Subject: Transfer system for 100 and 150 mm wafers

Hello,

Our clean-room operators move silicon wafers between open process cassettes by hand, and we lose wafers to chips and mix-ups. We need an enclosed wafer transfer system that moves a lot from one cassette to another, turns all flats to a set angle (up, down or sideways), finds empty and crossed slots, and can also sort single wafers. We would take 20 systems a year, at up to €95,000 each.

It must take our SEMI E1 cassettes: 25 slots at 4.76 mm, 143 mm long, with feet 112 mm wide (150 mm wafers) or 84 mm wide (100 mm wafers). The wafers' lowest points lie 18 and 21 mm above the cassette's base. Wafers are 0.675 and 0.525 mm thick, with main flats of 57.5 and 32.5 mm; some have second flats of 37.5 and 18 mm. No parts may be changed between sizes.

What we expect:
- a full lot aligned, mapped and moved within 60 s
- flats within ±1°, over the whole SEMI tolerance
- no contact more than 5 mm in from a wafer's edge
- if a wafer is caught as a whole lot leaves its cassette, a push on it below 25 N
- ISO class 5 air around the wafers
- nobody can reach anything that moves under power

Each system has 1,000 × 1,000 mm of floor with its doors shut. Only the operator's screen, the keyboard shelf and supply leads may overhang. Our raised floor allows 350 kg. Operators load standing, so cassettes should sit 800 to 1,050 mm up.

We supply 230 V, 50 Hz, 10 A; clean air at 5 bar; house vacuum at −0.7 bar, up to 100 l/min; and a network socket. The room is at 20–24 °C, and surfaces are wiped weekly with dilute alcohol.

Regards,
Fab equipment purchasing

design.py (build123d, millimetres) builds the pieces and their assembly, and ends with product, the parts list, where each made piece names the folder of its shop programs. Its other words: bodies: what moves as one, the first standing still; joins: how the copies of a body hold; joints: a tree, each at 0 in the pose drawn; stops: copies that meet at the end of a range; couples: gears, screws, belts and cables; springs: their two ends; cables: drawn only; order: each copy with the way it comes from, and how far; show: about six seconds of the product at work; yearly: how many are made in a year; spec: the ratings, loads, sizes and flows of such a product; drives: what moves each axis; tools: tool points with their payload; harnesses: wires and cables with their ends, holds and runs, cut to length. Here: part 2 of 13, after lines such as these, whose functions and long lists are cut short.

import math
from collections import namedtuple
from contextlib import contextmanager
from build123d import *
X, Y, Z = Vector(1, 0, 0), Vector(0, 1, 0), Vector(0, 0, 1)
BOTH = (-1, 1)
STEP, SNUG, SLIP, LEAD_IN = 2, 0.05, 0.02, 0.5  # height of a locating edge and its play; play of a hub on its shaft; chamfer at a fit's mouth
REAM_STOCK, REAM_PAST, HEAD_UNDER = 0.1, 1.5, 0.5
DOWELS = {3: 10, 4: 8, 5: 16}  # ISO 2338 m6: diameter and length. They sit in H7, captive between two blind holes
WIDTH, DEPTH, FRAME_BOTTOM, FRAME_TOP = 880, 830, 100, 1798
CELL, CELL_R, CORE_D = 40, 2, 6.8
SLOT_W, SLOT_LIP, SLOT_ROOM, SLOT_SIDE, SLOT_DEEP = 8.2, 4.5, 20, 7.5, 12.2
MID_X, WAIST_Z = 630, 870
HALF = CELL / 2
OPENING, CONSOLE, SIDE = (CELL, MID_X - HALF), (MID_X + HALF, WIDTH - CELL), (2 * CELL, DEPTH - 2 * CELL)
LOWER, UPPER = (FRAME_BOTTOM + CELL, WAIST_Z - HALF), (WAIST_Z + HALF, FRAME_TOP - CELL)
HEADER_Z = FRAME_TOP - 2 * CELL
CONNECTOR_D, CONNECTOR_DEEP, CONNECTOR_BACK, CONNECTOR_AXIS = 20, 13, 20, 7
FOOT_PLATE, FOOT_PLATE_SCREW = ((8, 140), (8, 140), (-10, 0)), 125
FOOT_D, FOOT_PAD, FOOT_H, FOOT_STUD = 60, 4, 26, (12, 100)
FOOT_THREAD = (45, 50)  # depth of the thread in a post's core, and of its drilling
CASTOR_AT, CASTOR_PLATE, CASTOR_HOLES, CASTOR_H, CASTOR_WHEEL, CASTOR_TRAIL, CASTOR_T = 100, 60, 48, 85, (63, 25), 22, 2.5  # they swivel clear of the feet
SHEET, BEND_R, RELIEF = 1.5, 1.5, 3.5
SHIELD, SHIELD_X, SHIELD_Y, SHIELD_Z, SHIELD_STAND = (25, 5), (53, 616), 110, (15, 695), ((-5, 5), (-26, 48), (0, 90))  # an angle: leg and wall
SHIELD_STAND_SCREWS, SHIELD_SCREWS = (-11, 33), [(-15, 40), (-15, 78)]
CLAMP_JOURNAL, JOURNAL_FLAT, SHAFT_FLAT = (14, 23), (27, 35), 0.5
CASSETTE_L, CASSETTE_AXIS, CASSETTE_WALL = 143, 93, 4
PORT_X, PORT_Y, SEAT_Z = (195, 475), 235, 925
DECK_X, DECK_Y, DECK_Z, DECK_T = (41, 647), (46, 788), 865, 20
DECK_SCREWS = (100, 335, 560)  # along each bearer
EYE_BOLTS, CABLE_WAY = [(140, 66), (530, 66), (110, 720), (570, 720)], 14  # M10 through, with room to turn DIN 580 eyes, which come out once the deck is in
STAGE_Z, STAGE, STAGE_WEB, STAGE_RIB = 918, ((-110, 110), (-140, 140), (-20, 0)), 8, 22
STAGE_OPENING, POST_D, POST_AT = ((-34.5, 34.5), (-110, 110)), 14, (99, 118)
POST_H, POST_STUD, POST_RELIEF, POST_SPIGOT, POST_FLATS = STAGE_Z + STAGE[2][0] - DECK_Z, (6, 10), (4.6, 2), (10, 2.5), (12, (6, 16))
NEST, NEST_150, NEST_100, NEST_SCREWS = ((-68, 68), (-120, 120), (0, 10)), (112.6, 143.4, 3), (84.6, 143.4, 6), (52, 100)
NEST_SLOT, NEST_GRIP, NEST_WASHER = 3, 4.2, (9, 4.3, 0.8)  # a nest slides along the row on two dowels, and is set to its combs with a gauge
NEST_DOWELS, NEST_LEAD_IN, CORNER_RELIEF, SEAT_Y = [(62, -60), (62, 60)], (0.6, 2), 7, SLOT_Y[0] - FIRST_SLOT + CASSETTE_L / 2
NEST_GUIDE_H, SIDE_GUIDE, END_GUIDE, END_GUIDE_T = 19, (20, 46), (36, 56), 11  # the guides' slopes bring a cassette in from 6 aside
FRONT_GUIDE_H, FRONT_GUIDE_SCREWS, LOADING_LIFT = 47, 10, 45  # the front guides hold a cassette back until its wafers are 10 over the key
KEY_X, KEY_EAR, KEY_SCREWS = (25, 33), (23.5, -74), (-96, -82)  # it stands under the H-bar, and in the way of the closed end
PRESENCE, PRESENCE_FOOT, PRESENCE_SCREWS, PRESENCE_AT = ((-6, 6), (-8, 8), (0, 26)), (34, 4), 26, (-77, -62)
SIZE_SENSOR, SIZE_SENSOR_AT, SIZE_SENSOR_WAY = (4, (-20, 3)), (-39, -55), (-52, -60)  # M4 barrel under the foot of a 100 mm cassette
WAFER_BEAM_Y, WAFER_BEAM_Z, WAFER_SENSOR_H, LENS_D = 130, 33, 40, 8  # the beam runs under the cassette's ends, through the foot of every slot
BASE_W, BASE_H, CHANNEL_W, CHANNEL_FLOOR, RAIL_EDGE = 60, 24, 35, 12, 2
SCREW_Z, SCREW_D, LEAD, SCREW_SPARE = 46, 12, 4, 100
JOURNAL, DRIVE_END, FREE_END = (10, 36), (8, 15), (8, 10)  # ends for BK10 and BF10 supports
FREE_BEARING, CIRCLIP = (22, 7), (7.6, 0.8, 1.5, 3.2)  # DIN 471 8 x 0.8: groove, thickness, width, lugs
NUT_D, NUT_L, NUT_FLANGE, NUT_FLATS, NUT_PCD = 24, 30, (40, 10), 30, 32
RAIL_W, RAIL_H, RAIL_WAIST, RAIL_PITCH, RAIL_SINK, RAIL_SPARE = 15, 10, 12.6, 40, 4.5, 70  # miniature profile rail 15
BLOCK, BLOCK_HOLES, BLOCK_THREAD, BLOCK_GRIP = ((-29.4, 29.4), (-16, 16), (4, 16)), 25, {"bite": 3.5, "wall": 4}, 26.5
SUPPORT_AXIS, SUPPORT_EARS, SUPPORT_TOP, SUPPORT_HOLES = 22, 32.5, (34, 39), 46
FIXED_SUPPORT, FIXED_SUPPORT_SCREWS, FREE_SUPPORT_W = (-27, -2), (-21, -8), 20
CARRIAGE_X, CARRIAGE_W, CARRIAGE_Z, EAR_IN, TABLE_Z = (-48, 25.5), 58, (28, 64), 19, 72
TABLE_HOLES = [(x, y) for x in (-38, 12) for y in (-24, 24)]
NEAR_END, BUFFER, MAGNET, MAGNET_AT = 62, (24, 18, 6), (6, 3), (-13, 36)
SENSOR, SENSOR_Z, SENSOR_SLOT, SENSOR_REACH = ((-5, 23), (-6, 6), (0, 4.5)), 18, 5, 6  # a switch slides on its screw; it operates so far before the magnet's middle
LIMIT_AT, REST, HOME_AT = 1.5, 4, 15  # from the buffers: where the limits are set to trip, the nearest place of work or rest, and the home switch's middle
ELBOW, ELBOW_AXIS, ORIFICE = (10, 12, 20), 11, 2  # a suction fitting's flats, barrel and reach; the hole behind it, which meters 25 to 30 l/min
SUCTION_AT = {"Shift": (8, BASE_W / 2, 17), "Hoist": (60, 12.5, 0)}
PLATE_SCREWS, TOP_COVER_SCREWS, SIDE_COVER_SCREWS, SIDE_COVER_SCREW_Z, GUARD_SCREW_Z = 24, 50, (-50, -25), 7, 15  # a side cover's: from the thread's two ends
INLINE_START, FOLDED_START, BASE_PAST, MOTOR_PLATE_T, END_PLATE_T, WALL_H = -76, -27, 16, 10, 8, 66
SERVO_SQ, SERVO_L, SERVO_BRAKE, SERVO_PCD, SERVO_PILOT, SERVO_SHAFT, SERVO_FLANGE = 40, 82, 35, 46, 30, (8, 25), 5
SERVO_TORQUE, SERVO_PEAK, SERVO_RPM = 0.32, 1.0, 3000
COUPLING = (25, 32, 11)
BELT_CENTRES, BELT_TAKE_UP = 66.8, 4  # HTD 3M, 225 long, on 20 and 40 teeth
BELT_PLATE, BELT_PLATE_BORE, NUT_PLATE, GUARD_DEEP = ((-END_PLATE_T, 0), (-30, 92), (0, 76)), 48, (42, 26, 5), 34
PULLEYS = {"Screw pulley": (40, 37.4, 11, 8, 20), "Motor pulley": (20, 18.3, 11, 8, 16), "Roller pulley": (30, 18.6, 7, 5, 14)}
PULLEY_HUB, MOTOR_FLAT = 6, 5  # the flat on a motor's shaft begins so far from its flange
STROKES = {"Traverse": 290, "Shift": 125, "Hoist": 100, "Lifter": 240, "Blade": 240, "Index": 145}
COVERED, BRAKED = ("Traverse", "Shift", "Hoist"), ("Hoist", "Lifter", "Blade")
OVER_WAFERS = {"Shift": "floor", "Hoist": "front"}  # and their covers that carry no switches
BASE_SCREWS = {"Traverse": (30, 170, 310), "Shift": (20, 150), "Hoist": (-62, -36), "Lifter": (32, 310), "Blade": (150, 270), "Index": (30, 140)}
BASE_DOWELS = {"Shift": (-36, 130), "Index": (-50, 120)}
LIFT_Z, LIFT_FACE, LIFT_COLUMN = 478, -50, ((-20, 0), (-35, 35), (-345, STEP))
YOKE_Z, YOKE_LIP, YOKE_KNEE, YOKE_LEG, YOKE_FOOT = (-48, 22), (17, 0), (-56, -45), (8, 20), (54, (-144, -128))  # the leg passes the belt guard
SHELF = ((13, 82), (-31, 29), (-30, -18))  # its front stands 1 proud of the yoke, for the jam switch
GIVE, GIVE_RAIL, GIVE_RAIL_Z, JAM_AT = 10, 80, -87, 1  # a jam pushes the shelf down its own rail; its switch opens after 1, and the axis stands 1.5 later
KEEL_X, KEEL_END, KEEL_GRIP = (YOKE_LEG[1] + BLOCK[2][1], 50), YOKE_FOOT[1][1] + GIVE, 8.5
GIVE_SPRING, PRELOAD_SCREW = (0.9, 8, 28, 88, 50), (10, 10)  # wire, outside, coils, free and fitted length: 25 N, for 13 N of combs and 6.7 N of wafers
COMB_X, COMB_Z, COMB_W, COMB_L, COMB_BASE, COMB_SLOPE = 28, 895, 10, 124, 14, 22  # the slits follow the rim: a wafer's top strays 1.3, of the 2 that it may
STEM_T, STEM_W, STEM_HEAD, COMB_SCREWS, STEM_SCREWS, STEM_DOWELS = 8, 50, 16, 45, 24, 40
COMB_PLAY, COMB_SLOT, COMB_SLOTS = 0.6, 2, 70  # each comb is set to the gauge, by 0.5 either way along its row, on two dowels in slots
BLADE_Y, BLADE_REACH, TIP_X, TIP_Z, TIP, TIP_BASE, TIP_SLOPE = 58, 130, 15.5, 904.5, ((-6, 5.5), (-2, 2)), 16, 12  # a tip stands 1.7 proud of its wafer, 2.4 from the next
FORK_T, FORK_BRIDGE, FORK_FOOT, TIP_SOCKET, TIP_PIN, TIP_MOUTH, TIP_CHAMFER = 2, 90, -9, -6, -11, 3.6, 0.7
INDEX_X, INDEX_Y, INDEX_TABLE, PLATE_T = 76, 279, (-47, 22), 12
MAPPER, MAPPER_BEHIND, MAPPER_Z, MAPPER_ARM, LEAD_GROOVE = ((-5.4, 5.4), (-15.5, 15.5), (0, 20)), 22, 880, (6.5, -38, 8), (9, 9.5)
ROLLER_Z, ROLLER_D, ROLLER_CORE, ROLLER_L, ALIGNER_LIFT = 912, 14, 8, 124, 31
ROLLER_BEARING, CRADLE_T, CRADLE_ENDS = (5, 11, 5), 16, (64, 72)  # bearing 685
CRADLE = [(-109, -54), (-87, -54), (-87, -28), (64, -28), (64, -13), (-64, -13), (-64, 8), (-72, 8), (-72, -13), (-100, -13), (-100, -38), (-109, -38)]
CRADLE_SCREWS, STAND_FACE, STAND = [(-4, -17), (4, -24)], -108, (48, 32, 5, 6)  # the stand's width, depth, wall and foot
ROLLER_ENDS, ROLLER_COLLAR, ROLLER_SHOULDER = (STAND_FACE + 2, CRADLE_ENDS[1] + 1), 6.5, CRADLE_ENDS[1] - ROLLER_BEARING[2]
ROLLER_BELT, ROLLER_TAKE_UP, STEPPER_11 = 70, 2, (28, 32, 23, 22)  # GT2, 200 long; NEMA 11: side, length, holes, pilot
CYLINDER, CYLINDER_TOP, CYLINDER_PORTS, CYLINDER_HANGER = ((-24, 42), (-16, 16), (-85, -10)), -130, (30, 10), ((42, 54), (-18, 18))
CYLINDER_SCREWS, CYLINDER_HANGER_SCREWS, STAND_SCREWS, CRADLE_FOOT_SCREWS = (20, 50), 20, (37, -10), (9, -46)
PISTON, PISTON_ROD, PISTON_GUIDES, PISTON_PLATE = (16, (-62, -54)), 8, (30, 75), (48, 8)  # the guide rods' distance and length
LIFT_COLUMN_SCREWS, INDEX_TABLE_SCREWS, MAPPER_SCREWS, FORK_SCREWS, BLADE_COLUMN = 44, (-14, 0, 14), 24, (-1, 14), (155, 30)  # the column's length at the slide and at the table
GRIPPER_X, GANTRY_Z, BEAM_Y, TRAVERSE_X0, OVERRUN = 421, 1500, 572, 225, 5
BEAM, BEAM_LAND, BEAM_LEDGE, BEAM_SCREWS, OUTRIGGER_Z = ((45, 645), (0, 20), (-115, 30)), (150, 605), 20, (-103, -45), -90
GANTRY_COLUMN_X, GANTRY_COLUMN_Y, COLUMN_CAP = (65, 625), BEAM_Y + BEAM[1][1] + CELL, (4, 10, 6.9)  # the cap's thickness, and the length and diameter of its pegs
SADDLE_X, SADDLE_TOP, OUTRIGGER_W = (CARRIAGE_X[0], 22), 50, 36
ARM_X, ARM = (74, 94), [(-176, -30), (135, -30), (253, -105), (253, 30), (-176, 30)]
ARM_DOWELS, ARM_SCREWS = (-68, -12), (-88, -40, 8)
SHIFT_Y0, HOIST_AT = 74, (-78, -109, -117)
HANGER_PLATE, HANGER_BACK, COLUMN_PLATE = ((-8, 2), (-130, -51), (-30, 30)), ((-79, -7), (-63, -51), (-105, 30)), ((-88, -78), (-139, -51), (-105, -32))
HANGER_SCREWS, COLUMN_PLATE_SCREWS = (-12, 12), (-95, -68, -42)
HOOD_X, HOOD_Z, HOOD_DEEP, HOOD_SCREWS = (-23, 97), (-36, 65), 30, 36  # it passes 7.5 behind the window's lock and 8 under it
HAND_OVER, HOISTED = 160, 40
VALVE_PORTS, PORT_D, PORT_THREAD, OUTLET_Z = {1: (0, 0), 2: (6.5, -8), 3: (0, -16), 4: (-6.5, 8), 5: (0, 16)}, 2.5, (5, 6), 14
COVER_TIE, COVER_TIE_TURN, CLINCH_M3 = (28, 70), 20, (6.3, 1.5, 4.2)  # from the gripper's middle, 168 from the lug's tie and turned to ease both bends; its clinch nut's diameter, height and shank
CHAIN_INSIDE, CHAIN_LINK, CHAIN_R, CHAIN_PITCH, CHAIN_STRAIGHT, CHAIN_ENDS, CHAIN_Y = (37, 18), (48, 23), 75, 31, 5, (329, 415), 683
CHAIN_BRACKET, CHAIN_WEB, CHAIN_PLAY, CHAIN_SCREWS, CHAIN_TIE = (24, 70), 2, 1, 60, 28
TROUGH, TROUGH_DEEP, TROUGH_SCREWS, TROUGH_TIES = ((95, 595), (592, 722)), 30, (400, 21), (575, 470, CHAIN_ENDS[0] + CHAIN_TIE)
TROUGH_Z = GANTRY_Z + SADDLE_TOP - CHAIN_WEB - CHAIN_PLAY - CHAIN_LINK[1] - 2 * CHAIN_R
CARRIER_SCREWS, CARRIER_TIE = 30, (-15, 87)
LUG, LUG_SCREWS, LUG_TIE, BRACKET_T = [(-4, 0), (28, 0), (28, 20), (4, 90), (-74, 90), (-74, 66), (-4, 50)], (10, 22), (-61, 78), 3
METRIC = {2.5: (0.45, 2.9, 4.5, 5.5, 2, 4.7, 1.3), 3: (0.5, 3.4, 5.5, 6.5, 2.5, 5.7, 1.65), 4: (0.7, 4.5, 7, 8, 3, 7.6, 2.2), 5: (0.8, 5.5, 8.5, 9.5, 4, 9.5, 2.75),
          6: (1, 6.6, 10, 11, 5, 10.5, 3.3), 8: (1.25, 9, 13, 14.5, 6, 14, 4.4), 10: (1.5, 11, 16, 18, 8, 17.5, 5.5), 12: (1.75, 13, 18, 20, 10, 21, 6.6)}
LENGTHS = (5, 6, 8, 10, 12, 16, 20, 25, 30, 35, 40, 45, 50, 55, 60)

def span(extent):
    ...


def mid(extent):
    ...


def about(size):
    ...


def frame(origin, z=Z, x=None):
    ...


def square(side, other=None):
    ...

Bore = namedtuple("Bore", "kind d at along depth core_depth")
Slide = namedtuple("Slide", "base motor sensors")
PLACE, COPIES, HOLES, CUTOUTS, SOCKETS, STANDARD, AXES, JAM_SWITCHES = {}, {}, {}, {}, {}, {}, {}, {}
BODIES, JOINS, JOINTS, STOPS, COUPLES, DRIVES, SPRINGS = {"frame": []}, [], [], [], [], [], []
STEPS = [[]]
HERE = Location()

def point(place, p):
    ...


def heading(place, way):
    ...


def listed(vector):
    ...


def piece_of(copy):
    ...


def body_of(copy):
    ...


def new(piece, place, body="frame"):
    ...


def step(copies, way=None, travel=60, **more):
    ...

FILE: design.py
def put(piece, place, way=None, body="frame", travel=60, **more):
    copy = new(piece, place, body)
    step([copy], way, travel, **more)
    return copy


def unit(parts, place, way, travel=60):
    """The parts of one bought unit, as {piece: body}, put in one step."""
    copies = [new(piece, place, body) for piece, body in parts.items()]
    step(copies, way, travel)
    return copies


@contextmanager
def group(name, way=None, travel=60, **more):
    STEPS.append([])
    yield
    steps = STEPS.pop()
    step(["@" + name], way, travel, **more)
    STEPS[-1].insert(-1, {"group": name, "steps": steps})


def hole(copy, kind, d, mouth, way, depth, core_depth=0):
    """Enters a hole, given in the product's frame, in the hole series of that copy's piece."""
    back = PLACE[copy].inverse()
    at, along = point(back, mouth), heading(back, way)
    ends = sorted(tuple(round(v, 2) + 0.0 for v in p) for p in (at, at + along * (1 if core_depth else depth)))
    series, key = HOLES.setdefault(piece_of(copy), {}), (d, *ends)
    if key not in series or series[key].depth < depth - 0.01:
        series[key] = Bore(kind, d, listed(at), listed(along), depth, core_depth)


def standard(name, bought):
    STANDARD[name] = bought
    return name


def bolt(d, place, points, out, through, into, grip, sink=0, bite=None, wall=0, head="Cap", nut=None, leave=(), play=0):
    """Screws at points on the face of 'into'; out points to their heads, grip is what they clamp, sink the counterbore over that.
    wall: the thread's whole depth, where it runs through or is a catalogue's. nut: "slot" for hammer nuts, "own" where 'into' has its thread already.
    leave: the screws' further way out, where a straight one is barred. play."""
    pitch, clear, _, counterbore = METRIC[d][:4]
    bite = bite or (11.5 if nut == "slot" else 2 * d)
    length = max(n for n in LENGTHS if n <= grip + bite + 0.01)
    name = standard(f"{head} screw M{d}x{length}", f"{dict(Cap='ISO4762', Button='ISO7380')[head]} M{d}x{length}")
    through, out, screws = [through] if isinstance(through, str) else through, heading(place, out), []
    for p in (point(place, p) for p in points):
        screws.append(new(name, frame(p + out * grip, out), body_of(into)))
        for copy in through:
            hole(copy, "clearance", clear + play, p + out * grip, -out, grip)
        if sink:
            hole(through[0], "counterbore", counterbore, p + out * (grip + sink), -out, sink)
        if nut == "slot":
            hammer = new(f"Hammer nut M{d}", frame(p - out * SLOT_LIP, out, heading(PLACE[into], Z).cross(out)), body_of(into))
            before = max(k for k, s in enumerate(STEPS[-1]) if "group" in s or through[0] in s["put"])
            STEPS[-1].insert(before, {"put": [hammer], "turn": {"at": listed(p), "axis": listed(out), "angle": 90}, "from": listed(out), "travel": 15})
        elif not nut:
            deep = wall or math.ceil(length - grip + 1.5 * pitch)
            hole(into, "thread", d, p, -out, deep, 0 if wall else math.ceil(deep + 1.5 * pitch))
    if leave:
        step(screws, path=[listed(move) for move in (out * (length + sink + 2), *leave)])
    else:
        step(screws, out, length + sink + 2)
    return screws


def flush(d, thick):
    """Grip and counterbore of a cap screw whose head lies just under the face of a plate."""
    return thick - d - HEAD_UNDER, d + HEAD_UNDER


def dowel(d, place, points, out, into):
    """Dowels, pressed to half their length into 'into'. Gives what enters their holes in the copy that they locate."""
    half, out, spots = DOWELS[d] / 2, heading(place, out), [point(place, p) for p in points]
    pins = [new(standard(f"Dowel {d}x{DOWELS[d]}", f"ISO2338 {d}x{DOWELS[d]}"), frame(p - out * half, out), body_of(into)) for p in spots]
    step(pins, out, half + 2)
    for p, pin in zip(spots, pins):
        hole(into, "fit", d, p, -out, half, half + REAM_PAST)
        JOINS.append([pin, into, "press"])

    def locate(copy):
        for p in spots:
            hole(copy, "fit", d + SNUG, p, out, half + 0.5, half + 0.5 + REAM_PAST)
        return copy
    return locate


def set_screw(d, length, tip, out, into, wall):
    hole(into, "thread", d, tip + out * wall, -out, wall + d / 3)
    return put(standard(f"Set screw M{d}x{length}", f"ISO4026 M{d}x{length}"), frame(tip + out * length, out), out, body_of(into), wall + 10)


def nut_on(d, place, body):
    return put(standard(f"Nut M{d}", f"ISO4032 M{d}"), place, heading(place, Z), body, 15)


def weld_stud(host, place):
    """A stud on the back of a sheet; it leaves no mark on the face."""
    JOINS.append([put("Weld stud", place, heading(place, Z), body_of(host), 15), host, "weld"])


def joint(name, kind, on, moves, at, axis, limits=None, **more):
    JOINTS.append({"name": name, "type": kind, "on": on, "moves": moves, "at": listed(at), "axis": listed(axis), **({"range": list(limits)} if limits else {}), **more})


# ---- Frame. A member runs along its z; a rail's +x faces outward. Cells, closed faces, length:
POST_L = FRAME_TOP - FRAME_BOTTOM
MEMBERS = {"Front left post": (2, "-x-y", POST_L), "Front right post": (2, "+x-y", POST_L), "Rear left post": (2, "-x+y", POST_L), "Rear right post": (2, "+x+y", POST_L),
           "Front mid post": (2, "-y", HEADER_Z - LOWER[0]), "Rear mid post": (2, "+y", UPPER[1] - LOWER[0]), "Header": (2, "+x", WIDTH - 2 * CELL), "Console rail": (2, "+x", span(CONSOLE)),
           "Long rail": (1, "+x", WIDTH - 2 * CELL), "Side rail": (1, "+x", span(SIDE)), "Cross rail": (1, "+x", span(OPENING)), "Short rail": (1, "+x", span(CONSOLE)),
           "Gantry column": (2, "+x-x", GANTRY_Z + BEAM_LEDGE - DECK_Z + STEP)}


def connect(copy, far, side, cell=0):
    """At a member's near or far end, a connector sits in a cross bore of the slot on 'side', and its screw draws a nut in the neighbour's slot."""
    cells, _, length = MEMBERS[piece_of(copy)]
    inward = heading(PLACE[copy], -Z if far else Z)
    end = point(PLACE[copy], (0, cell, length * far)) + side * (HALF if cell else HALF * cells)
    bore = end + inward * CONNECTOR_BACK
    hole(copy, "seat", CONNECTOR_D, bore, -side, CONNECTOR_DEEP)
    with group(f"connector {len(COPIES.get('Profile connector', [])) + 1}", side, 30):
        put("Profile connector", frame(bore, side, inward))
        put(standard("Cap screw M6x30", "ISO4762 M6x30"), frame(bore - side * CONNECTOR_AXIS, inward), inward)
    put("Hammer nut M6", frame(end - side * CONNECTOR_AXIS - inward * SLOT_LIP, inward, side.cross(inward)), -inward)


def member(piece, origin, along, outward, way, travel, side, cell=0, ends=(False, True)):
    """A rail or mid post, which slides into its neighbours' slots with its connectors in it."""
    if along.cross(outward).dot(side) < 0:  # end for end, so that all copies have their bores on the same side
        origin, along = Vector(origin) + along * MEMBERS[piece][2], -along
    with group(f"{piece.lower()} {len(COPIES.get(piece, [])) + 1}", way, travel):
        copy = put(piece, frame(origin, along, outward))
        for far in ends:
            connect(copy, far, side, cell)
    return copy


def member_at(p):
    for piece, (cells, _, length) in MEMBERS.items():
        for copy in COPIES.get(piece, []):
            q = point(PLACE[copy].inverse(), p)
            if abs(q.X) < HALF and abs(q.Y) < HALF * cells and 0 < q.Z < length:
                return copy


def to_frame(d, place, points, out, through, grip, sink=0, **more):
    """Screws into whichever members lie behind the points: to hammer nuts, or with nut=None into tapped holes."""
    behind = {}
    for p in points:
        behind.setdefault(member_at(point(place, Vector(p) - out)), []).append(p)
    for copy, own in behind.items():
        bolt(d, place, own, out, through, copy, grip, sink, **{"nut": "slot", **more})


RAIL_Z = (FRAME_BOTTOM + HALF, WAIST_Z, FRAME_TOP - HALF)
member("Long rail", (CELL, HALF, RAIL_Z[0]), X, -Y, None, 0, -Z)
post = member("Front mid post", (MID_X, CELL, LOWER[0]), Z, X, X, 300, X, -HALF, ends=[False])
member("Console rail", (CONSOLE[0], HALF, WAIST_Z + HALF), X, -Y, Z, 950, -Z)
connect(post, True, X, -HALF)
member("Header", (CELL, HALF, HEADER_Z + CELL), X, -Y, -X, 300, Z)
put("Front left post", Pos(HALF, CELL, FRAME_BOTTOM), Z, travel=POST_L + 20)
put("Front right post", Pos(WIDTH - HALF, CELL, FRAME_BOTTOM), Z, travel=POST_L + 20)
for x, outward in ((HALF, -X), (WIDTH - HALF, X)):
    for z in RAIL_Z[:2]:
        member("Side rail", (x, SIDE[0], z), Y, outward, Z, FRAME_TOP + CELL - z, Z if z < WAIST_Z else -Z)
with group("rear frame", Z, POST_L):
    member("Long rail", (CELL, DEPTH - HALF, RAIL_Z[0]), X, Y, None, 0, -Z)
    post = member("Rear mid post", (MID_X, DEPTH - CELL, LOWER[0]), Z, X, X, 300, X, HALF, ends=[False])
    member("Cross rail", (CELL, DEPTH - HALF, WAIST_Z), X, Y, Z, 950, -Z)
    member("Short rail", (CONSOLE[0], DEPTH - HALF, WAIST_Z), X, Y, Z, 950, -Z)
    connect(post, True, X, HALF)
    member("Long rail", (CELL, DEPTH - HALF, RAIL_Z[2]), X, Y, -X, 300, Z)
    put("Rear left post", Pos(HALF, DEPTH - CELL, FRAME_BOTTOM), Z, travel=POST_L + 20)
    put("Rear right post", Pos(WIDTH - HALF, DEPTH - CELL, FRAME_BOTTOM), Z, travel=POST_L + 20)
with group("side glazing", Z, span(UPPER) + 2 * CELL):
    pane = put("Side pane", Pos(HALF, mid(SIDE), mid(UPPER)))
    for y, inward in zip(SIDE, (Y, -Y)):
        JOINS.append([put("Upright gasket", frame((HALF, y, mid(UPPER)), Z, inward), -inward), pane, "glue"])
    for z, inward in zip(UPPER, (Z, -Z)):
        JOINS.append([put("Level gasket", frame((HALF, mid(SIDE), z), Y, inward), -inward), pane, "glue"])
for x, outward in ((HALF, -X), (WIDTH - HALF, X)):
    member("Side rail", (x, SIDE[0], RAIL_Z[2]), Y, outward, Z, 60, Z)

# ---- Feet, castors and floor
CORNERS = [Pos(x, y, FRAME_BOTTOM) * Rot(0, 0, 90 * k) for k, (x, y) in enumerate(((0, 0), (WIDTH, 0), (WIDTH, DEPTH), (0, DEPTH)))]
for k, corner in enumerate(CORNERS):
    plate, thick = put("Foot plate", corner, -Z), span(FOOT_PLATE[2])
    to_frame(6, corner, [(FOOT_PLATE_SCREW, HALF, 0), (HALF, FOOT_PLATE_SCREW, 0)], -Z, plate, thick)
    to_frame(8, corner, [(HALF, HALF, 0)], -Z, plate, thick, nut=None)
    fork, wheel = unit({"Castor fork": "frame", "Castor wheel": "frame"}, Pos(point(corner, (CASTOR_AT, CASTOR_AT, -thick))) * Rot(0, 0, 90 if k == 0 else 0), -Z)
    bolt(6, corner, [(CASTOR_AT + x, CASTOR_AT + y, -thick) for x, y in square(CASTOR_HOLES)], -Z, fork, plate, CASTOR_T, bite=9.5, wall=thick, head="Button")
    core = point(corner, (CELL + HALF, HALF, 0) if k % 2 else (HALF, CELL + HALF, 0))
    hole(plate, "clearance", METRIC[FOOT_STUD[0]][1], core, -Z, thick)
    hole(member_at(core + Z), "thread", FOOT_STUD[0], core, Z, *FOOT_THREAD)
    with group(f"foot {k + 1}", -Z):
        unit({"Levelling foot": "frame", "Foot pad": "frame"}, Pos(core.X, core.Y, 0), None)
        put(standard("Foot lock nut", "ISO4035 M12"), frame(core - Z * thick, -Z), Z)
floor = put("Floor pan", Pos(WIDTH / 2, DEPTH / 2, FRAME_BOTTOM), Z, travel=POST_L + 20)
for corner, plate in zip(CORNERS, COPIES["Foot plate"]):
    bolt(5, corner, [(CASTOR_AT, CASTOR_AT, 0)], Z, floor, plate, SHEET, bite=8.5, wall=span(FOOT_PLATE[2]), head="Button")
BEARER_Y = (CELL + HALF, DEPTH - CELL - HALF)
for y, outward in zip(BEARER_Y, (-Y, Y)):
    member("Cross rail", (CELL, y, DECK_Z - DECK_T - HALF), X, outward, Z, 1020, -Z)


# ---- Ball-screw slides
SERVO_HOLES = square(SERVO_PCD / math.sqrt(2))
TONGUE = about(2 * EAR_IN - SNUG)  # on whatever a carriage carries, between its ears


def rail_holes(length):
    count = int((length - 12) // RAIL_PITCH) + 1
    return [(k - (count - 1) / 2) * RAIL_PITCH for k in range(count)]


def guide(length, place, on, blocks):
    """A profile rail, screwed to 'on' about the origin of place, and its blocks as (x, body)."""
    rail = put(f"Guide rail {length}", place, heading(place, Z), body_of(on))
    bolt(3, place, [(x, 0, 0) for x in rail_holes(length)], Z, rail, on, RAIL_H - RAIL_SINK, sink=RAIL_SINK, bite=6.5)
    return [put("Guide block", place * Pos(x, 0, 0), heading(place, X if x >= 0 else -X), body, length / 2 - abs(x) + 40) for x, body in blocks]


def pulley(piece, place, body, way=Z):
    """Its set screw bears on a flat of the shaft."""
    copy = put(piece, place, heading(place, way), body, 25)
    _, _, _, bore, hub = PULLEYS[piece]
    set_screw(3, 4, point(place, (bore / 2 - SHAFT_FLAT, 0, PULLEY_HUB / 2)), heading(place, X), copy, (hub - bore) / 2 + SHAFT_FLAT)
    return copy


def magnet(host, flank, out):
    hole(host, "seat", MAGNET[0] + 2 * SNUG, flank, -out, MAGNET[1])
    JOINS.append([put(standard("Sensor magnet", "MAGNET 6x3"), frame(flank, -out), out, body_of(host)), host, "glue"])


def suction(host, at, out, leaves, wall):
    """An elbow over a metering hole through a drive's wall, in the host's frame. Air flows in through every gap of the covers, and out here."""
    place = PLACE[host] * frame(at, out, leaves)
    hole(host, "thread", PORT_THREAD[0], place.position, heading(place, -Z), PORT_THREAD[1], PORT_THREAD[1] + REAM_PAST)
    hole(host, "passage", ORIFICE, place.position, heading(place, -Z), wall)
    return put("Suction elbow", place, heading(place, Z), body_of(host), 20)


def slide(kind, name, place, on, moves, drawn, sense=1, side=1, socket=None):
    """One axis, with its carriage 'drawn' mm from the motor's end of the stroke; sense -1 counts toward the motor. Gives its base, its carriage and the frame of the table."""
    stroke, folded, rotor = STROKES[kind], kind == "Lifter", name + " screw"
    thread, along, up, across = stroke + SCREW_SPARE, heading(place, X), heading(place, Z), heading(place, Y)
    car, far = place * Pos(NEAR_END + drawn, 0, 0), thread + FREE_BEARING[1] / 2
    axis = lambda x, way=X, y=0: place * frame((x, y, SCREW_Z), way, Z)
    base = put(f"{kind} base", place, None, on)
    runner, = guide(stroke + RAIL_SPARE, place * Pos(NEAR_END + stroke / 2, 0, CHANNEL_FLOOR), base, [(drawn - stroke / 2, moves)])
    with group(name + " spindle", up):
        screw = put(f"Ball screw {thread}", axis(0), None, rotor)
        nut = put("Ball nut", car * frame((CARRIAGE_X[0], 0, SCREW_Z), X, Z * side), along, moves, thread + 20)
        carriage = put("Necked carriage" if kind in OVER_WAFERS else "Slide carriage", car, along, moves, thread + 20)
        bolt(4, car, [(CARRIAGE_X[0], y, SCREW_Z + z) for y, z in square(NUT_PCD / math.sqrt(2))], -X, nut, carriage, NUT_FLANGE[1])
        hole(carriage, "clearance", SCREW_D + 2, point(car, (CARRIAGE_X[0], 0, SCREW_Z)), along, span(CARRIAGE_X))
        magnet(carriage, point(car, (MAGNET_AT[0], side * CARRIAGE_W / 2, MAGNET_AT[1])), across * side)
        supports = []
        for parts, x, face, way in ((("Fixed support", "Fixed support rings"), 0, FIXED_SUPPORT[1], X), (("Free support", "Free support bearing"), far, far - FREE_SUPPORT_W / 2, -X)):
            with group(f"{name} {parts[0].lower()}", -heading(place, way), 70):
                housing, _ = unit(dict(zip(parts, (on, rotor))), place * Pos(x, 0, SCREW_Z), None)
                buffer = put("End buffer" if way == X else "Far buffer", axis(face, way), heading(place, way), on)
                JOINS.append([buffer, housing, "glue"])
                supports.append((housing, buffer))
        JOINS.append([COPIES["Free support bearing"][-1], screw, "press"])
        JOINS.append([put("Screw circlip", axis(thread + FREE_BEARING[1]), along, rotor, 15), screw, "snap"])
    bolt(3, car, [(x, y, CARRIAGE_Z[0]) for x, y in square(BLOCK_HOLES)], Z, carriage, runner, BLOCK_GRIP, span(CARRIAGE_Z) - BLOCK_GRIP, **BLOCK_THREAD)
    for (housing, _), xs in zip(supports, (FIXED_SUPPORT_SCREWS, [far])):
        bolt(6, place, [(x, s * SUPPORT_HOLES / 2, BASE_H) for x in xs for s in BOTH], Z, housing, base, SUPPORT_EARS, bite=13)
    start, thick = (FOLDED_START, END_PLATE_T) if folded else (INLINE_START, MOTOR_PLATE_T)
    if not folded:
        coupling = put("Coupling", axis(COUPLING[2] - JOURNAL[1] - DRIVE_END[1], -X), -along, rotor)
    plate = put("Belt plate" if folded else "Motor plate", place * Pos(start, 0, 0), -along, on)
    bolt(5, place, [(start, y, CHANNEL_FLOOR / 2) for y in about(PLATE_SCREWS)], -X, plate, base, thick)
    flange, way, y = (start, -X, BELT_CENTRES) if folded else (start - thick, X, 0)
    motor = "Brake servo" if kind in BRAKED else "Servo"
    with group(name + " motor", -heading(place, way), 35):
        case, shaft = unit({motor: on, motor + " shaft": name + " motor" if folded else rotor}, place * frame((flange, y, SCREW_Z), way, socket or Y * side), None)
        wheels = [pulley("Motor pulley", axis(-JOURNAL[1], -X, y), name + " motor")] if folded else []
    if folded:  # the motor slides in slots to tension the belt
        nuts = put("Motor nut plate", axis(start - thick, -X, y), -along, on, 30)
        bolt(4, PLACE[nuts], [(a, b, 0) for a, b in SERVO_HOLES], -Z, case, nuts, SERVO_FLANGE + thick, wall=NUT_PLATE[2])
    else:
        bolt(4, place, [(flange, a, SCREW_Z + b) for a, b in SERVO_HOLES], -way, case, plate, SERVO_FLANGE, wall=thick)
    # The range is that from buffer to buffer. The limits trip 1.5 before each; every place of work or rest is 2.4 or more inside that
    joint(name, "slide", on, moves, point(car, (0, 0, SCREW_Z)), along * sense, sorted((-drawn * sense, (stroke - drawn) * sense)))
    joint(rotor, "hinge", on, rotor, axis(0).position, along * -sense)
    STOPS.extend([{"joint": name, "at": -drawn * sense, "between": [nut, supports[0][1]]}, {"joint": name, "at": (stroke - drawn) * sense, "between": [carriage, supports[1][1]]}])
    COUPLES.append({"follows": rotor, "drive": name, "ratio": 360 / LEAD, "between": [screw, nut], "unit": True})
    gearing = PULLEYS["Screw pulley"][0] / PULLEYS["Motor pulley"][0] if folded else 1
    if folded:
        wheels.append(pulley("Screw pulley", axis(-JOURNAL[1], -X), rotor))
        belt = put("Lifter belt", place * frame((-JOURNAL[1] - PULLEY_HUB - 2, 0, SCREW_Z), -X, Y), None, on, in_place="wound")  # it is slipped over the pulleys with the motor slack
        joint(name + " motor", "hinge", on, name + " motor", axis(0, X, y).position, along * -sense)
        COUPLES.append({"follows": name + " motor", "drive": rotor, "between": wheels, "belt": belt})
        guard = put("Belt guard", PLACE[plate] * frame((-GUARD_DEEP, mid(BELT_PLATE[1]), mid(BELT_PLATE[2])), -X, Y), -along, on)
        for edge, out in zip(BELT_PLATE[1], (-Y, Y)):
            bolt(3, PLACE[plate], [(-thick / 2, edge, GUARD_SCREW_Z)], out, guard, plate, SHEET, bite=5, head="Button")
    else:
        JOINS.extend([[coupling, screw, "clamp"], [coupling, shaft, "clamp"]])
    thrust = 2000 * math.pi * 0.9 * gearing / LEAD  # N for each N m of the motor
    DRIVES.append({"joint": name, "by": [case, shaft], "rated": int(SERVO_TORQUE * thrust), "peak": int(SERVO_PEAK * thrust), "speed": SERVO_RPM / 60 * LEAD / gearing, "brake": kind in BRAKED})
    skin = {s: [] for s in BOTH}
    if kind in COVERED:
        end = put("End plate", place * Pos(thread + BASE_PAST, 0, 0), along, on)
        bolt(5, place, [(thread + BASE_PAST, y, CHANNEL_FLOOR / 2) for y in about(PLATE_SCREWS)], X, end, base, END_PLATE_T - 5, sink=5)
        for s in BOTH:
            lies = place * Pos(0, s * (BASE_W + SHEET) / 2, 0)
            if kind == "Shift" and s == side:
                with group("shift cover", across * s):
                    skin[s], inside = [put("Shift side cover", lies, None, on)], point(HEAD, (*COVER_TIE, BASE_W / 2))
                    hole(skin[s][0], "seat", CLINCH_M3[2], inside, Z, SHEET)
                    JOINS.append([put(standard("Clinch nut M3", "CLINCH M3"), frame(inside, -Z), -Z, on, 20), *skin[s], "press"])
            else:  # the shift lies on its side, so its lower cover is a tray under rail and screw
                skin[s] = [put(f"{kind} {OVER_WAFERS.get(kind, 'side') if s != side else 'side'} cover", lies, across * s, on)]
            bolt(3, place, [(x, s * BASE_W / 2, SIDE_COVER_SCREW_Z) for x in (SIDE_COVER_SCREWS[0], thread + SIDE_COVER_SCREWS[1])], Y * s, skin[s], base, SHEET, bite=5, head="Button")
        top = put(f"{kind} top cover", place * Pos(0, 0, WALL_H), up, on)
        for x, wall in ((start - thick / 2, plate), (thread + BASE_PAST + END_PLATE_T / 2, end)):
            bolt(3, place, [(x, y, WALL_H) for y in about(TOP_COVER_SCREWS)], Z, top, wall, SHEET, bite=5, head="Button")
    for travel in (LIMIT_AT - SENSOR_REACH, HOME_AT, stroke - LIMIT_AT + SENSOR_REACH):
        x, off = NEAR_END + MAGNET_AT[0] + travel, SHEET * len(skin[side])
        sensor = put("Axis sensor", place * frame((x, side * (BASE_W / 2 + off), SENSOR_Z), Y * side, Z), across * side, on)
        bolt(3, place, [(x, side * BASE_W / 2, SENSOR_Z)], Y * side, [sensor, *skin[side]], base, span(SENSOR[2]) + off, head="Button")
    if kind == "Shift":
        elbow = suction(base, SUCTION_AT[kind], Y, -X, (BASE_W - CHANNEL_W) / 2)
        hole(*skin[side], "clearance", ELBOW[1] + 1, PLACE[elbow].position, across, SHEET)
    if kind == "Hoist":
        suction(base, SUCTION_AT[kind], -Z, -X, CHANNEL_FLOOR + RAIL_EDGE)
    AXES[name] = Slide(base, case, COPIES["Axis sensor"][-3:])
    return base, carriage, car * Pos(0, 0, TABLE_Z)


def mount(base, plate, grip, sink=0):
    xs = BASE_SCREWS[base.split()[0]]
    bolt(6, PLACE[base], [(x, y, 0) for x in xs for y in about(SUPPORT_HOLES)], -Z, plate, base, grip, sink)


def base_dowels(base):
    return dowel(5, PLACE[base], [(x, SUPPORT_HOLES / 2, 0) for x in BASE_DOWELS[base.split()[0]]], -Z, base)


def load(table, copy, carriage, grip, sink=0):
    ear = TABLE_Z - CARRIAGE_Z[1] if piece_of(carriage) == "Necked carriage" else 0
    bolt(5, table, [(x, y, 0) for x, y in TABLE_HOLES], Z, copy, carriage, grip, sink, bite=ear, wall=ear)


UNDER_DECK = DECK_Z - DECK_T
LIFT_LOW = LIFT_Z + NEAR_END + REST
INPUT = Pos(PORT_X[0], PORT_Y, 0)
NEST_RIM = [size / 2 + NEST_LEAD_IN[0] for size in NEST_150[:2]]  # where the guides' slopes begin
NEST_SCREWS_AT = square(2 * NEST_SCREWS[0], 2 * NEST_SCREWS[1])
HANGER_TOP = UNDER_DECK + STEP - ROLLER_Z - CYLINDER_TOP

with group("deck", Z, 1600):
    deck = put("Deck", Pos(0, 0, DECK_Z))
    for x, y in EYE_BOLTS:
        hole(deck, "thread", 10, (x, y, DECK_Z), -Z, DECK_T)

    for x, name in zip(PORT_X, ("input lifter", "output lifter")):
        port, combs = Pos(x, PORT_Y, 0), name.replace("lifter", "combs")
        place, low = port * frame((LIFT_FACE - TABLE_Z, 0, LIFT_Z), X, Z), port * Pos(LIFT_FACE, 0, LIFT_LOW)
        with group(name + " drive", -Z):
            base, carriage, table = slide("Lifter", name, place, "frame", name, REST, side=-1, socket=Y)
            column = put("Lift column", port * Pos(LIFT_FACE - TABLE_Z, 0, UNDER_DECK), -X)
            mount(base, column, *flush(6, span(LIFT_COLUMN[0])))
            with group(name + " yoke", X):
                yoke = put("Lifter yoke", low, None, name)
                runner, = guide(GIVE_RAIL, low * frame((YOKE_LEG[1], 0, GIVE_RAIL_Z), X, Z), yoke, [(GIVE / 2, combs)])
                magnet(yoke, point(low, (PLATE_T / 2, -BASE_W / 2, mid(SHELF[2]) + SENSOR_REACH - JAM_AT)), -Y)
            load(table, yoke, carriage, *flush(5, PLATE_T))
        bolt(8, PLACE[column], [(mid(LIFT_COLUMN[0]), y, STEP) for y in about(LIFT_COLUMN_SCREWS)], Z, deck, column, DECK_T - STEP - 9, 9)
        with group(combs, path=[[YOKE_LIP[0] - SHELF[0][0] + LEAD_IN, 0, 0], [0, 0, 500]]):
            shelf = put("Comb shelf", low, None, combs)
            for s in BOTH:
                lane, foot = port * Pos(s * COMB_X, 0, COMB_Z) * Rot(0, 0, 90 - 90 * s), LIFT_LOW + SHELF[2][1]
                locate = dowel(3, port, [(s * COMB_X, y, foot) for y in about(STEM_DOWELS)], Z, shelf)
                stem = locate(put("Comb stem", lane, Z, combs))
                bolt(4, port, [(s * COMB_X, y, foot) for y in about(STEM_SCREWS)], -Z, shelf, stem, span(SHELF[2]))
                dowel(3, lane, [(0, y, -COMB_BASE) for y in about(COMB_SLOTS)], Z, stem)
                comb = put("Comb", lane, Z, combs)
                bolt(3, lane, [(0, k * COMB_SCREWS, -COMB_BASE) for k in BOTH], -Z, stem, comb, STEM_HEAD, bite=9, play=COMB_PLAY)
        bolt(3, PLACE[runner], [(a, b, BLOCK[2][1]) for a, b in square(BLOCK_HOLES)], Z, shelf, runner, KEEL_GRIP, span(KEEL_X) - KEEL_GRIP, **BLOCK_THREAD)
        switch = put("Axis sensor", low * frame((PLATE_T / 2 + MAGNET_AT[1] - SENSOR_Z, SHELF[1][0], mid(SHELF[2])), -Y, -X), -Y, combs)
        bolt(3, PLACE[switch], [(0, 0, 0)], Z, switch, shelf, span(SENSOR[2]), head="Button")
        under, over = (point(low, (mid(KEEL_X), 0, YOKE_FOOT[1][0] + PRELOAD_SCREW[1] + z)) for z in (0, GIVE_SPRING[-1]))
        mouth = point(low, (mid(KEEL_X), 0, KEEL_END))
        hole(shelf, "seat", GIVE_SPRING[1] + LEAD_IN, mouth, Z, over.Z - mouth.Z)
        SPRINGS.append({"copy": put("Overload spring", Pos(under), -Z, name, 70), "from": [name, listed(under)], "to": [combs, listed(over)]})
        hole(yoke, "thread", PRELOAD_SCREW[0], under - Z * PRELOAD_SCREW[1], Z, span(YOKE_FOOT[1]))
        put(standard("Set screw M10x10", "ISO4026 M10x10"), frame(under - Z * PRELOAD_SCREW[1], -Z), -Z, name, 20)
        joint(combs, "slide", name, combs, over, Z, (-GIVE, 0))
        STOPS += [{"joint": combs, "at": at, "between": [shelf, yoke]} for at in (-GIVE, 0)]
        JAM_SWITCHES[name] = switch, shelf

    # ---- Single-wafer blade on its lift and index slides, and the mapper
    place = INPUT * frame((INDEX_X, INDEX_Y, UNDER_DECK), -Z, -Y)
    with group("index slide", -Z):
        base, index_carriage, index_table = slide("Index", "index", place, "frame", "index table", REST, side=-1)
        locate = base_dowels(base)
    locate(deck)
    mount(base, deck, *flush(6, DECK_T))
    back = BLADE_Y + BLADE_REACH + TABLE_Z
    place = INPUT * frame((0, back, LIFT_Z), -Y, Z)
    with group("blade lift", -Z):
        base, carriage, table = slide("Blade", "blade lift", place, "index table", "blade", REST)
        column = put("Blade column", INPUT * Pos(0, back, UNDER_DECK - TABLE_Z), Y, "index table")
        mount(base, column, PLATE_T - 3.5, 3.5)
        shelf = put("Index table", index_table, -Y, "index table")
        bolt(5, index_table, [(INDEX_TABLE[0], y, PLATE_T / 2) for y in INDEX_TABLE_SCREWS], -X, column, shelf, PLATE_T)
        arm = put("Blade arm", INPUT * Pos(0, BLADE_Y + BLADE_REACH, LIFT_LOW), -Y, "blade")
        load(table, arm, carriage, PLATE_T)
        top = LIFT_Z + STROKES["Blade"] + SCREW_SPARE + BASE_PAST
        bracket = put("Mapper bracket", INPUT * Pos(TIP_X, back, top), Z, "index table")
        bolt(4, INPUT, [(x, back - CHANNEL_FLOOR / 2, top) for x in (-TIP_X, TIP_X)], Z, bracket, base, 4, 4)
    load(index_table, shelf, index_carriage, PLATE_T)
    mapper = put("Mapper", INPUT * Pos(TIP_X, BLADE_Y + MAPPER_BEHIND, MAPPER_Z), Z, "index table")
    bolt(3, PLACE[mapper], [(0, y, 0) for y in about(MAPPER_SCREWS)], Z, mapper, bracket, 15, 5)
    with group("blade", Z, 400):
        fork = put("Blade fork", INPUT * Pos(0, BLADE_Y, TIP_Z), None, "blade")
        for s in BOTH:
            tip = put("Blade tip", INPUT * Pos(s * TIP_X, BLADE_Y, TIP_Z) * Rot(0, 0, 90 - 90 * s), Z, "blade")
            for copy in (fork, tip):
                hole(copy, "seat", 2, point(PLACE[tip], (0, 0, TIP_PIN)) + Y * TIP[1][0], Y, span(TIP[1]))
            JOINS.append([put("Tip pin", PLACE[tip] * frame((0, TIP[1][0], TIP_PIN), Y), Y, "blade", 12), fork, "press"])
    bolt(4, INPUT, [(0, BLADE_Y + FORK_T / 2, LIFT_LOW + z) for z in FORK_SCREWS], -Y, fork, arm, FORK_T, head="Button")

    # ---- Flat aligner. The roller lifts the wafers by 7, more than a flat is deep. The input combs follow, and guide each rim in the throats of their slits.
    # When its primary flat comes down, a wafer sinks on to a comb and leaves the roller; a secondary flat is too shallow and rolls on. After one turn the combs sink 3,
    # the roller turns all wafers back by 40 degrees, and the combs rise for a second pass, which brings in those that began with the flat down.
    # Then the combs sink 3 again while the roller takes the flats off it, and guide the rims on to the recipe's angle: down, up or sideways; up for the blade.
    # The controller refuses 5 to 50 degrees from down, where a flat would lie on one comb.
    roller = INPUT * Pos(0, 0, ROLLER_Z)
    face, wall = STAND_FACE, STAND[2]
    ram = roller * Pos(0, face - STAND[1] / 2, CYLINDER_TOP)
    with group("aligner cylinder", -Z):
        barrel, piston = unit({"Aligner cylinder": "frame", "Aligner piston": "aligner"}, ram, None)
        hanger = put("Cylinder hanger", ram, X)
        bolt(5, ram, [(CYLINDER[0][1], y, mid(CYLINDER[2]) + z) for y, z in square(*CYLINDER_SCREWS)], X, hanger, barrel, PLATE_T, wall=9)
    bolt(5, ram, [(CYLINDER[0][1] + PLATE_T / 2, y, HANGER_TOP) for y in about(CYLINDER_HANGER_SCREWS)], Z, deck, hanger, *flush(5, DECK_T - STEP), bite=13)
    with group("roller drive", Z, 150):
        stand = put("Aligner stand", ram, None, "aligner")
        case, shaft = unit({"Roller motor": "aligner", "Roller motor shaft": "roller motor"}, roller * frame((0, face - wall, -ROLLER_BELT), Y, X), -Y)
        bolt(2.5, roller, [(x, face - wall, z - ROLLER_BELT) for x, z in square(STEPPER_11[2])], Y, [], case, wall, bite=3, wall=3.5)
    bolt(4, ram, [(x, STAND_SCREWS[1], 0) for x in about(STAND_SCREWS[0])], Z, stand, piston, STAND[3], bite=6, wall=PISTON_PLATE[1])
    driver = pulley("Roller pulley", roller * frame((0, face + 2, -ROLLER_BELT), Y, Z), "roller motor")
    with group("aligner roller", Z):
        cradle = put("Roller cradle", roller, None, "aligner")
        rings = {standard("Roller bearing outer", "BEARING 685"): "aligner", standard("Roller bearing inner", "BEARING 685"): "roller"}
        with group("roller", Y):
            spindle = put("Roller shaft", roller * frame((0, 0, 0), Y, Z), None, "roller")
            JOINS.append([put("Roller sleeve", PLACE[spindle], Y, "roller", 140), spindle, "glue"])
        locate = dowel(3, roller, [(-x, CRADLE_ENDS[0], z) for x, z in CRADLE_SCREWS], Y, cradle)
        end = locate(put("Cradle end", roller, Y, "aligner"))
        bolt(3, roller, [(x, CRADLE_ENDS[0], z) for x, z in CRADLE_SCREWS], Y, end, cradle, span(CRADLE_ENDS), bite=8)
        for copy, way in ((cradle, -Y), (end, Y)):
            hole(copy, "clearance", 9, point(roller, way * CRADLE_ENDS[0]), way, ROLLER_SHOULDER - CRADLE_ENDS[0])
        front, rear = (unit(rings, roller * frame(way * ROLLER_SHOULDER, way), way, 45) for way in (-Y, Y))
        JOINS += [[front[0], cradle, "glue"], [rear[0], end, "glue"], [front[1], spindle, "press"], [rear[1], spindle, "press"]]
        driven = pulley("Roller pulley", roller * frame((0, face + 2, 0), Y, Z), "roller", -Z)
    bolt(3, roller, [(x, CRADLE[0][0], CRADLE_FOOT_SCREWS[1]) for x in about(CRADLE_FOOT_SCREWS[0])], -Y, stand, cradle, CRADLE[0][0] - face + wall, bite=8)
    belt = put("Roller belt", roller * frame((0, face + 2 + PULLEY_HUB + 1.5, 0), Y, -Z), None, "aligner", in_place="wound")  # it is slipped over the pulleys with the motor slack
    joint("aligner lift", "slide", "frame", "aligner", ram.position, Z, (0, ALIGNER_LIFT))
    joint("roller", "hinge", "aligner", "roller", roller.position, Y)
    joint("roller motor", "hinge", "aligner", "roller motor", PLACE[shaft].position, Y)
    COUPLES.append({"follows": "roller motor", "drive": "roller", "between": [driver, driven], "belt": belt})
    DRIVES += [{"joint": "aligner lift", "by": [barrel, piston], "rated": 90, "peak": 120, "speed": 50, "brake": False},
               {"joint": "roller", "by": [case, shaft], "rated": 0.03, "peak": 0.06, "speed": 1440, "brake": False}]

    # ---- Cassette stages
    for k, x in enumerate(PORT_X):
        port = Pos(x, PORT_Y, STAGE_Z)
        posts = [put("Stage post", Pos(x + i * POST_AT[0], PORT_Y + j * POST_AT[1], DECK_Z), Z) for i in BOTH for j in BOTH]
        with group(f"stage {k + 1}", Z):
            stage = put("Stage plate", port)
            sensor = put("Size sensor", port * Pos(*SIZE_SENSOR_AT, 0), -Z)
            hole(stage, "thread", SIZE_SENSOR[0], PLACE[sensor].position, -Z, STAGE_WEB)
            nut_on(SIZE_SENSOR[0], PLACE[sensor] * frame((0, 0, -STAGE_WEB), -Z), "frame")
        for post in posts:
            hole(deck, "thread", 6, PLACE[post].position, -Z, 12, 14)
            hole(stage, "counterbore", POST_SPIGOT[0], point(PLACE[post], (0, 0, POST_H)), Z, POST_SPIGOT[1] + 0.5)
            bolt(5, PLACE[post], [(0, 0, POST_H + POST_SPIGOT[1])], Z, stage, post, *flush(5, span(STAGE[2]) - POST_SPIGOT[1]))
        dowel(4, port, [(*at, 0) for at in NEST_DOWELS], Z, stage)
        with group(f"nest {k + 1}", Z):
            nest = put("Cassette nest", port)
            key = put("Cassette key", port, Z)
            bolt(4, port, [(mid(KEY_X), y, NEST[2][1]) for y in KEY_SCREWS], -Z, nest, key, span(NEST[2]), bite=10)
            for s in BOTH:
                post = put("Cassette guide", port * Pos(s * mid(END_GUIDE), SEAT_Y - NEST_RIM[1], NEST[2][1]), Z)
                bolt(4, PLACE[post], [(a, -END_GUIDE_T / 2, 0) for a in about(FRONT_GUIDE_SCREWS)], -Z, nest, post, *flush(4, span(NEST[2])), bite=10.5)
        step([new(standard("Washer M4", "ISO7089 M4"), port * Pos(*at, NEST_GRIP)) for at in NEST_SCREWS_AT], Z, 20)
        bolt(4, port, [(*at, 0) for at in NEST_SCREWS_AT], Z, [], stage, NEST_GRIP + NEST_WASHER[2], wall=STAGE_WEB)
        hole(deck, "clearance", CABLE_WAY, point(port, (*SIZE_SENSOR_WAY, DECK_Z - STAGE_Z)), -Z, DECK_T)
        sensor = put("Cassette sensor", port * Pos(*PRESENCE_AT, 0), Z)
        bolt(3, PLACE[sensor], [(0, y, 0) for y in about(PRESENCE_SCREWS)], Z, sensor, stage, PRESENCE_FOOT[1], wall=STAGE_WEB)
        hole(stage, "clearance", 8, PLACE[sensor].position, -Z, STAGE_WEB)
        hole(deck, "clearance", CABLE_WAY, point(PLACE[sensor], (0, 0, DECK_Z - STAGE_Z)), -Z, DECK_T)

    # A beam along the output cassette must be clear before its combs rise.
    for piece, s in zip(("Wafer sensor", "Reflector"), BOTH):
        sensor = put(piece, port * Pos(0, s * WAFER_BEAM_Y, 0) * Rot(0, 0, -90 * s), Z)
        bolt(3, PLACE[sensor], [(0, y, 0) for y in about(PRESENCE_SCREWS)], Z, sensor, stage, PRESENCE_FOOT[1], wall=STAGE_WEB)
    hole(stage, "clearance", 8, PLACE["Wafer sensor-1"].position, -Z, STAGE_WEB)

    # ---- Shields between the window's guides and the wafers
    for x, s in zip(SHIELD_X, BOTH):
        foot = Pos(x + s * SHIELD_STAND[0][1], SHIELD_Y, DECK_Z)
        stand = put("Shield stand", foot, Z)
        bolt(5, foot, [(0, y, 0) for y in SHIELD_STAND_SCREWS], -Z, deck, stand, DECK_T)
        shield = put("Guide shield", Pos(x, SHIELD_Y, DECK_Z + SHIELD_Z[0]) * Rot(0, 0, 180 if s > 0 else -90), Z)
        bolt(4, foot, [(-s * SHIELD_STAND[0][1], y, z) for y, z in SHIELD_SCREWS], X * s, stand, shield, span(SHIELD_STAND[0]), bite=6, wall=SHIELD[1], head="Button")

    # ---- Gantry columns
    for x in GANTRY_COLUMN_X:
        column = put("Gantry column", Pos(x, GANTRY_COLUMN_Y, DECK_Z - STEP), Z)
        bolt(8, PLACE[column], [(0, s * HALF, 0) for s in BOTH], -Z, deck, column, DECK_T - STEP, bite=22)
        JOINS.append([put("Column cap", Pos(x, GANTRY_COLUMN_Y, GANTRY_Z + BEAM_LEDGE), Z), column, "press"])
to_frame(6, HERE, [(x, y, UNDER_DECK) for x in DECK_SCREWS for y in BEARER_Y], Z, deck, *flush(6, DECK_T))

# ---- Gantry: traverse between the ports, shift by whole slots, hoist
HEAD = Pos(GRIPPER_X, PORT_Y, GANTRY_Z)
place = frame((TRAVERSE_X0, BEAM_Y, GANTRY_Z), -Y, X)
drawn = GRIPPER_X - PORT_X[0] + OVERRUN
with group("traverse beam", Z, 450):
    base, carriage, table = slide("Traverse", "traverse", place, "frame", "arm", drawn)
    beam = put("Gantry beam", Pos(0, BEAM_Y, GANTRY_Z), Y)
    mount(base, beam, *flush(6, span(BEAM[1])))
    runner, = guide(STROKES["Traverse"] + RAIL_SPARE, place * Pos(NEAR_END + STROKES["Traverse"] / 2, OUTRIGGER_Z, 0), beam, [(drawn - STROKES["Traverse"] / 2, "arm")])
    spacer = put("Outrigger block", table * Pos(0, OUTRIGGER_Z, 0), -Y, "arm")
    bolt(3, PLACE[runner], [(x, y, BLOCK[2][1]) for x, y in square(BLOCK_HOLES)], Z, spacer, runner, BLOCK_GRIP, TABLE_Z - BLOCK[2][1] - BLOCK_GRIP, **BLOCK_THREAD)
    with group("chain and trough", Y):
        trough = put("Chain trough", frame((mid(TROUGH[0]), mid(TROUGH[1]), TROUGH_Z - SHEET), -Z, X))
        drag_chain = put("Drag chain", Pos(CHAIN_ENDS[0], CHAIN_Y, TROUGH_Z), Z)
        bolt(4, PLACE[drag_chain], [(0, y, 0) for y in about(CHAIN_SCREWS)], -Z, trough, drag_chain, SHEET, bite=7, head="Button")
    bolt(4, PLACE[trough], [(x, span(TROUGH[1]) / 2, -TROUGH_SCREWS[1]) for x in about(TROUGH_SCREWS[0])], -Y, trough, beam, SHEET, bite=7, head="Button", leave=[Z * 200])
to_frame(6, PLACE[beam], [(x, BEAM[1][1], z) for x in GANTRY_COLUMN_X for z in BEAM_SCREWS], -Y, beam, *flush(6, span(BEAM[1])), leave=(Y * -120, Z * 500))
with group("arm", -Y, 10):
    saddle = put("Saddle", table, None, "arm")
    locate = dowel(5, HEAD, [(mid(ARM_X), ARM[2][0], z) for z in ARM_DOWELS], -Y, saddle)
    arm = locate(put("Gantry arm", HEAD, -Y, "arm"))
    for z in ARM_SCREWS:
        bolt(8, HEAD, [(mid(ARM_X), ARM[2][0], z)], Y, saddle, arm, PLATE_T - 8.5, 8.5 + STEP * (abs(z) < EAR_IN), bite=17)
load(table, saddle, carriage, *flush(5, PLATE_T))
bolt(5, table, [(x, OUTRIGGER_Z, 0) for x, y in TABLE_HOLES if y > 0], Z, saddle, spacer, *flush(5, PLATE_T))
with group("cable carrier", Z, 300):
    carrier = put("Cable carrier", HEAD * Pos(mid(ARM_X), ARM[2][0], SADDLE_TOP), None, "arm")
    chain_end = put("Chain bracket", Pos(CHAIN_ENDS[1], CHAIN_Y, GANTRY_Z + SADDLE_TOP), -Z, "arm")
    bolt(4, PLACE[chain_end], [(0, y, 0) for y in about(CHAIN_SCREWS)], Z, carrier, chain_end, BRACKET_T, bite=7, head="Button")
bolt(4, PLACE[carrier], [(x, PLATE_T / 2, 0) for x in about(CARRIER_SCREWS)], Z, carrier, saddle, BRACKET_T, bite=7, head="Button")
place = HEAD * frame((ARM_X[0], SHIFT_Y0, 0), -X, -Y)
with group("shift slide", path=[[-10, 0, 0], [0, 0, 350]]):
    base, carriage, table = slide("Shift", "shift", place, "arm", "column", STROKES["Shift"] - OVERRUN, sense=-1)
    locate = base_dowels(base)
mount(base, locate(arm), *flush(6, span(ARM_X)))
with group("hanger", -X):
    back = put("Hanger back", HEAD, None, "column")
    plate = put("Hanger plate", HEAD, X, "column")
    bolt(5, HEAD, [(HANGER_BACK[0][1], mid(HANGER_BACK[1]), z) for z in HANGER_SCREWS], X, plate, back, 4, 5 + STEP, bite=12)
    cheek = put("Column plate", HEAD, -X, "column")
    bolt(5, HEAD, [(HANGER_BACK[0][0], mid(HANGER_BACK[1]), z) for z in COLUMN_PLATE_SCREWS], -X, cheek, back, 4, 5, bite=12)
    cable_lug = put("Cable lug", HEAD * Pos(HANGER_BACK[0][0], HANGER_BACK[1][0], HANGER_BACK[2][1]), Z, "column")
    bolt(4, PLACE[cable_lug], [(x, span(HANGER_BACK[1]) / 2, 0) for x in LUG_SCREWS], Z, cable_lug, back, BRACKET_T, bite=7, head="Button")
load(table, plate, carriage, *flush(5, span(HANGER_PLATE[0])))
place = HEAD * frame(HOIST_AT, X, -Z)
with group("hoist slide", -Z, 200):
    base, carriage, table = slide("Hoist", "hoist", place, "column", "gripper", STROKES["Hoist"] - OVERRUN - HOISTED, sense=-1, socket=-Z)
mount(base, cheek, *flush(6, span(COLUMN_PLATE[0])))
hood = put("Arm hood", HEAD * frame((mid(HOOD_X), ARM[0][0] - SHEET, mid(HOOD_Z)), -Y, X), Z, "arm", 200)
bolt(4, HEAD, [(mid(ARM_X), ARM[0][0], z) for z in about(HOOD_SCREWS)], -Y, hood, arm, SHEET, bite=7, head="Button")

# ---- Gripper: one stepper turns a right- and left-hand screw that locks itself, so the jaws stay shut without power
BATCH = Pos(GRIPPER_X, PORT_Y, SEAT_Z + CASSETTE_AXIS + HAND_OVER + HOISTED)
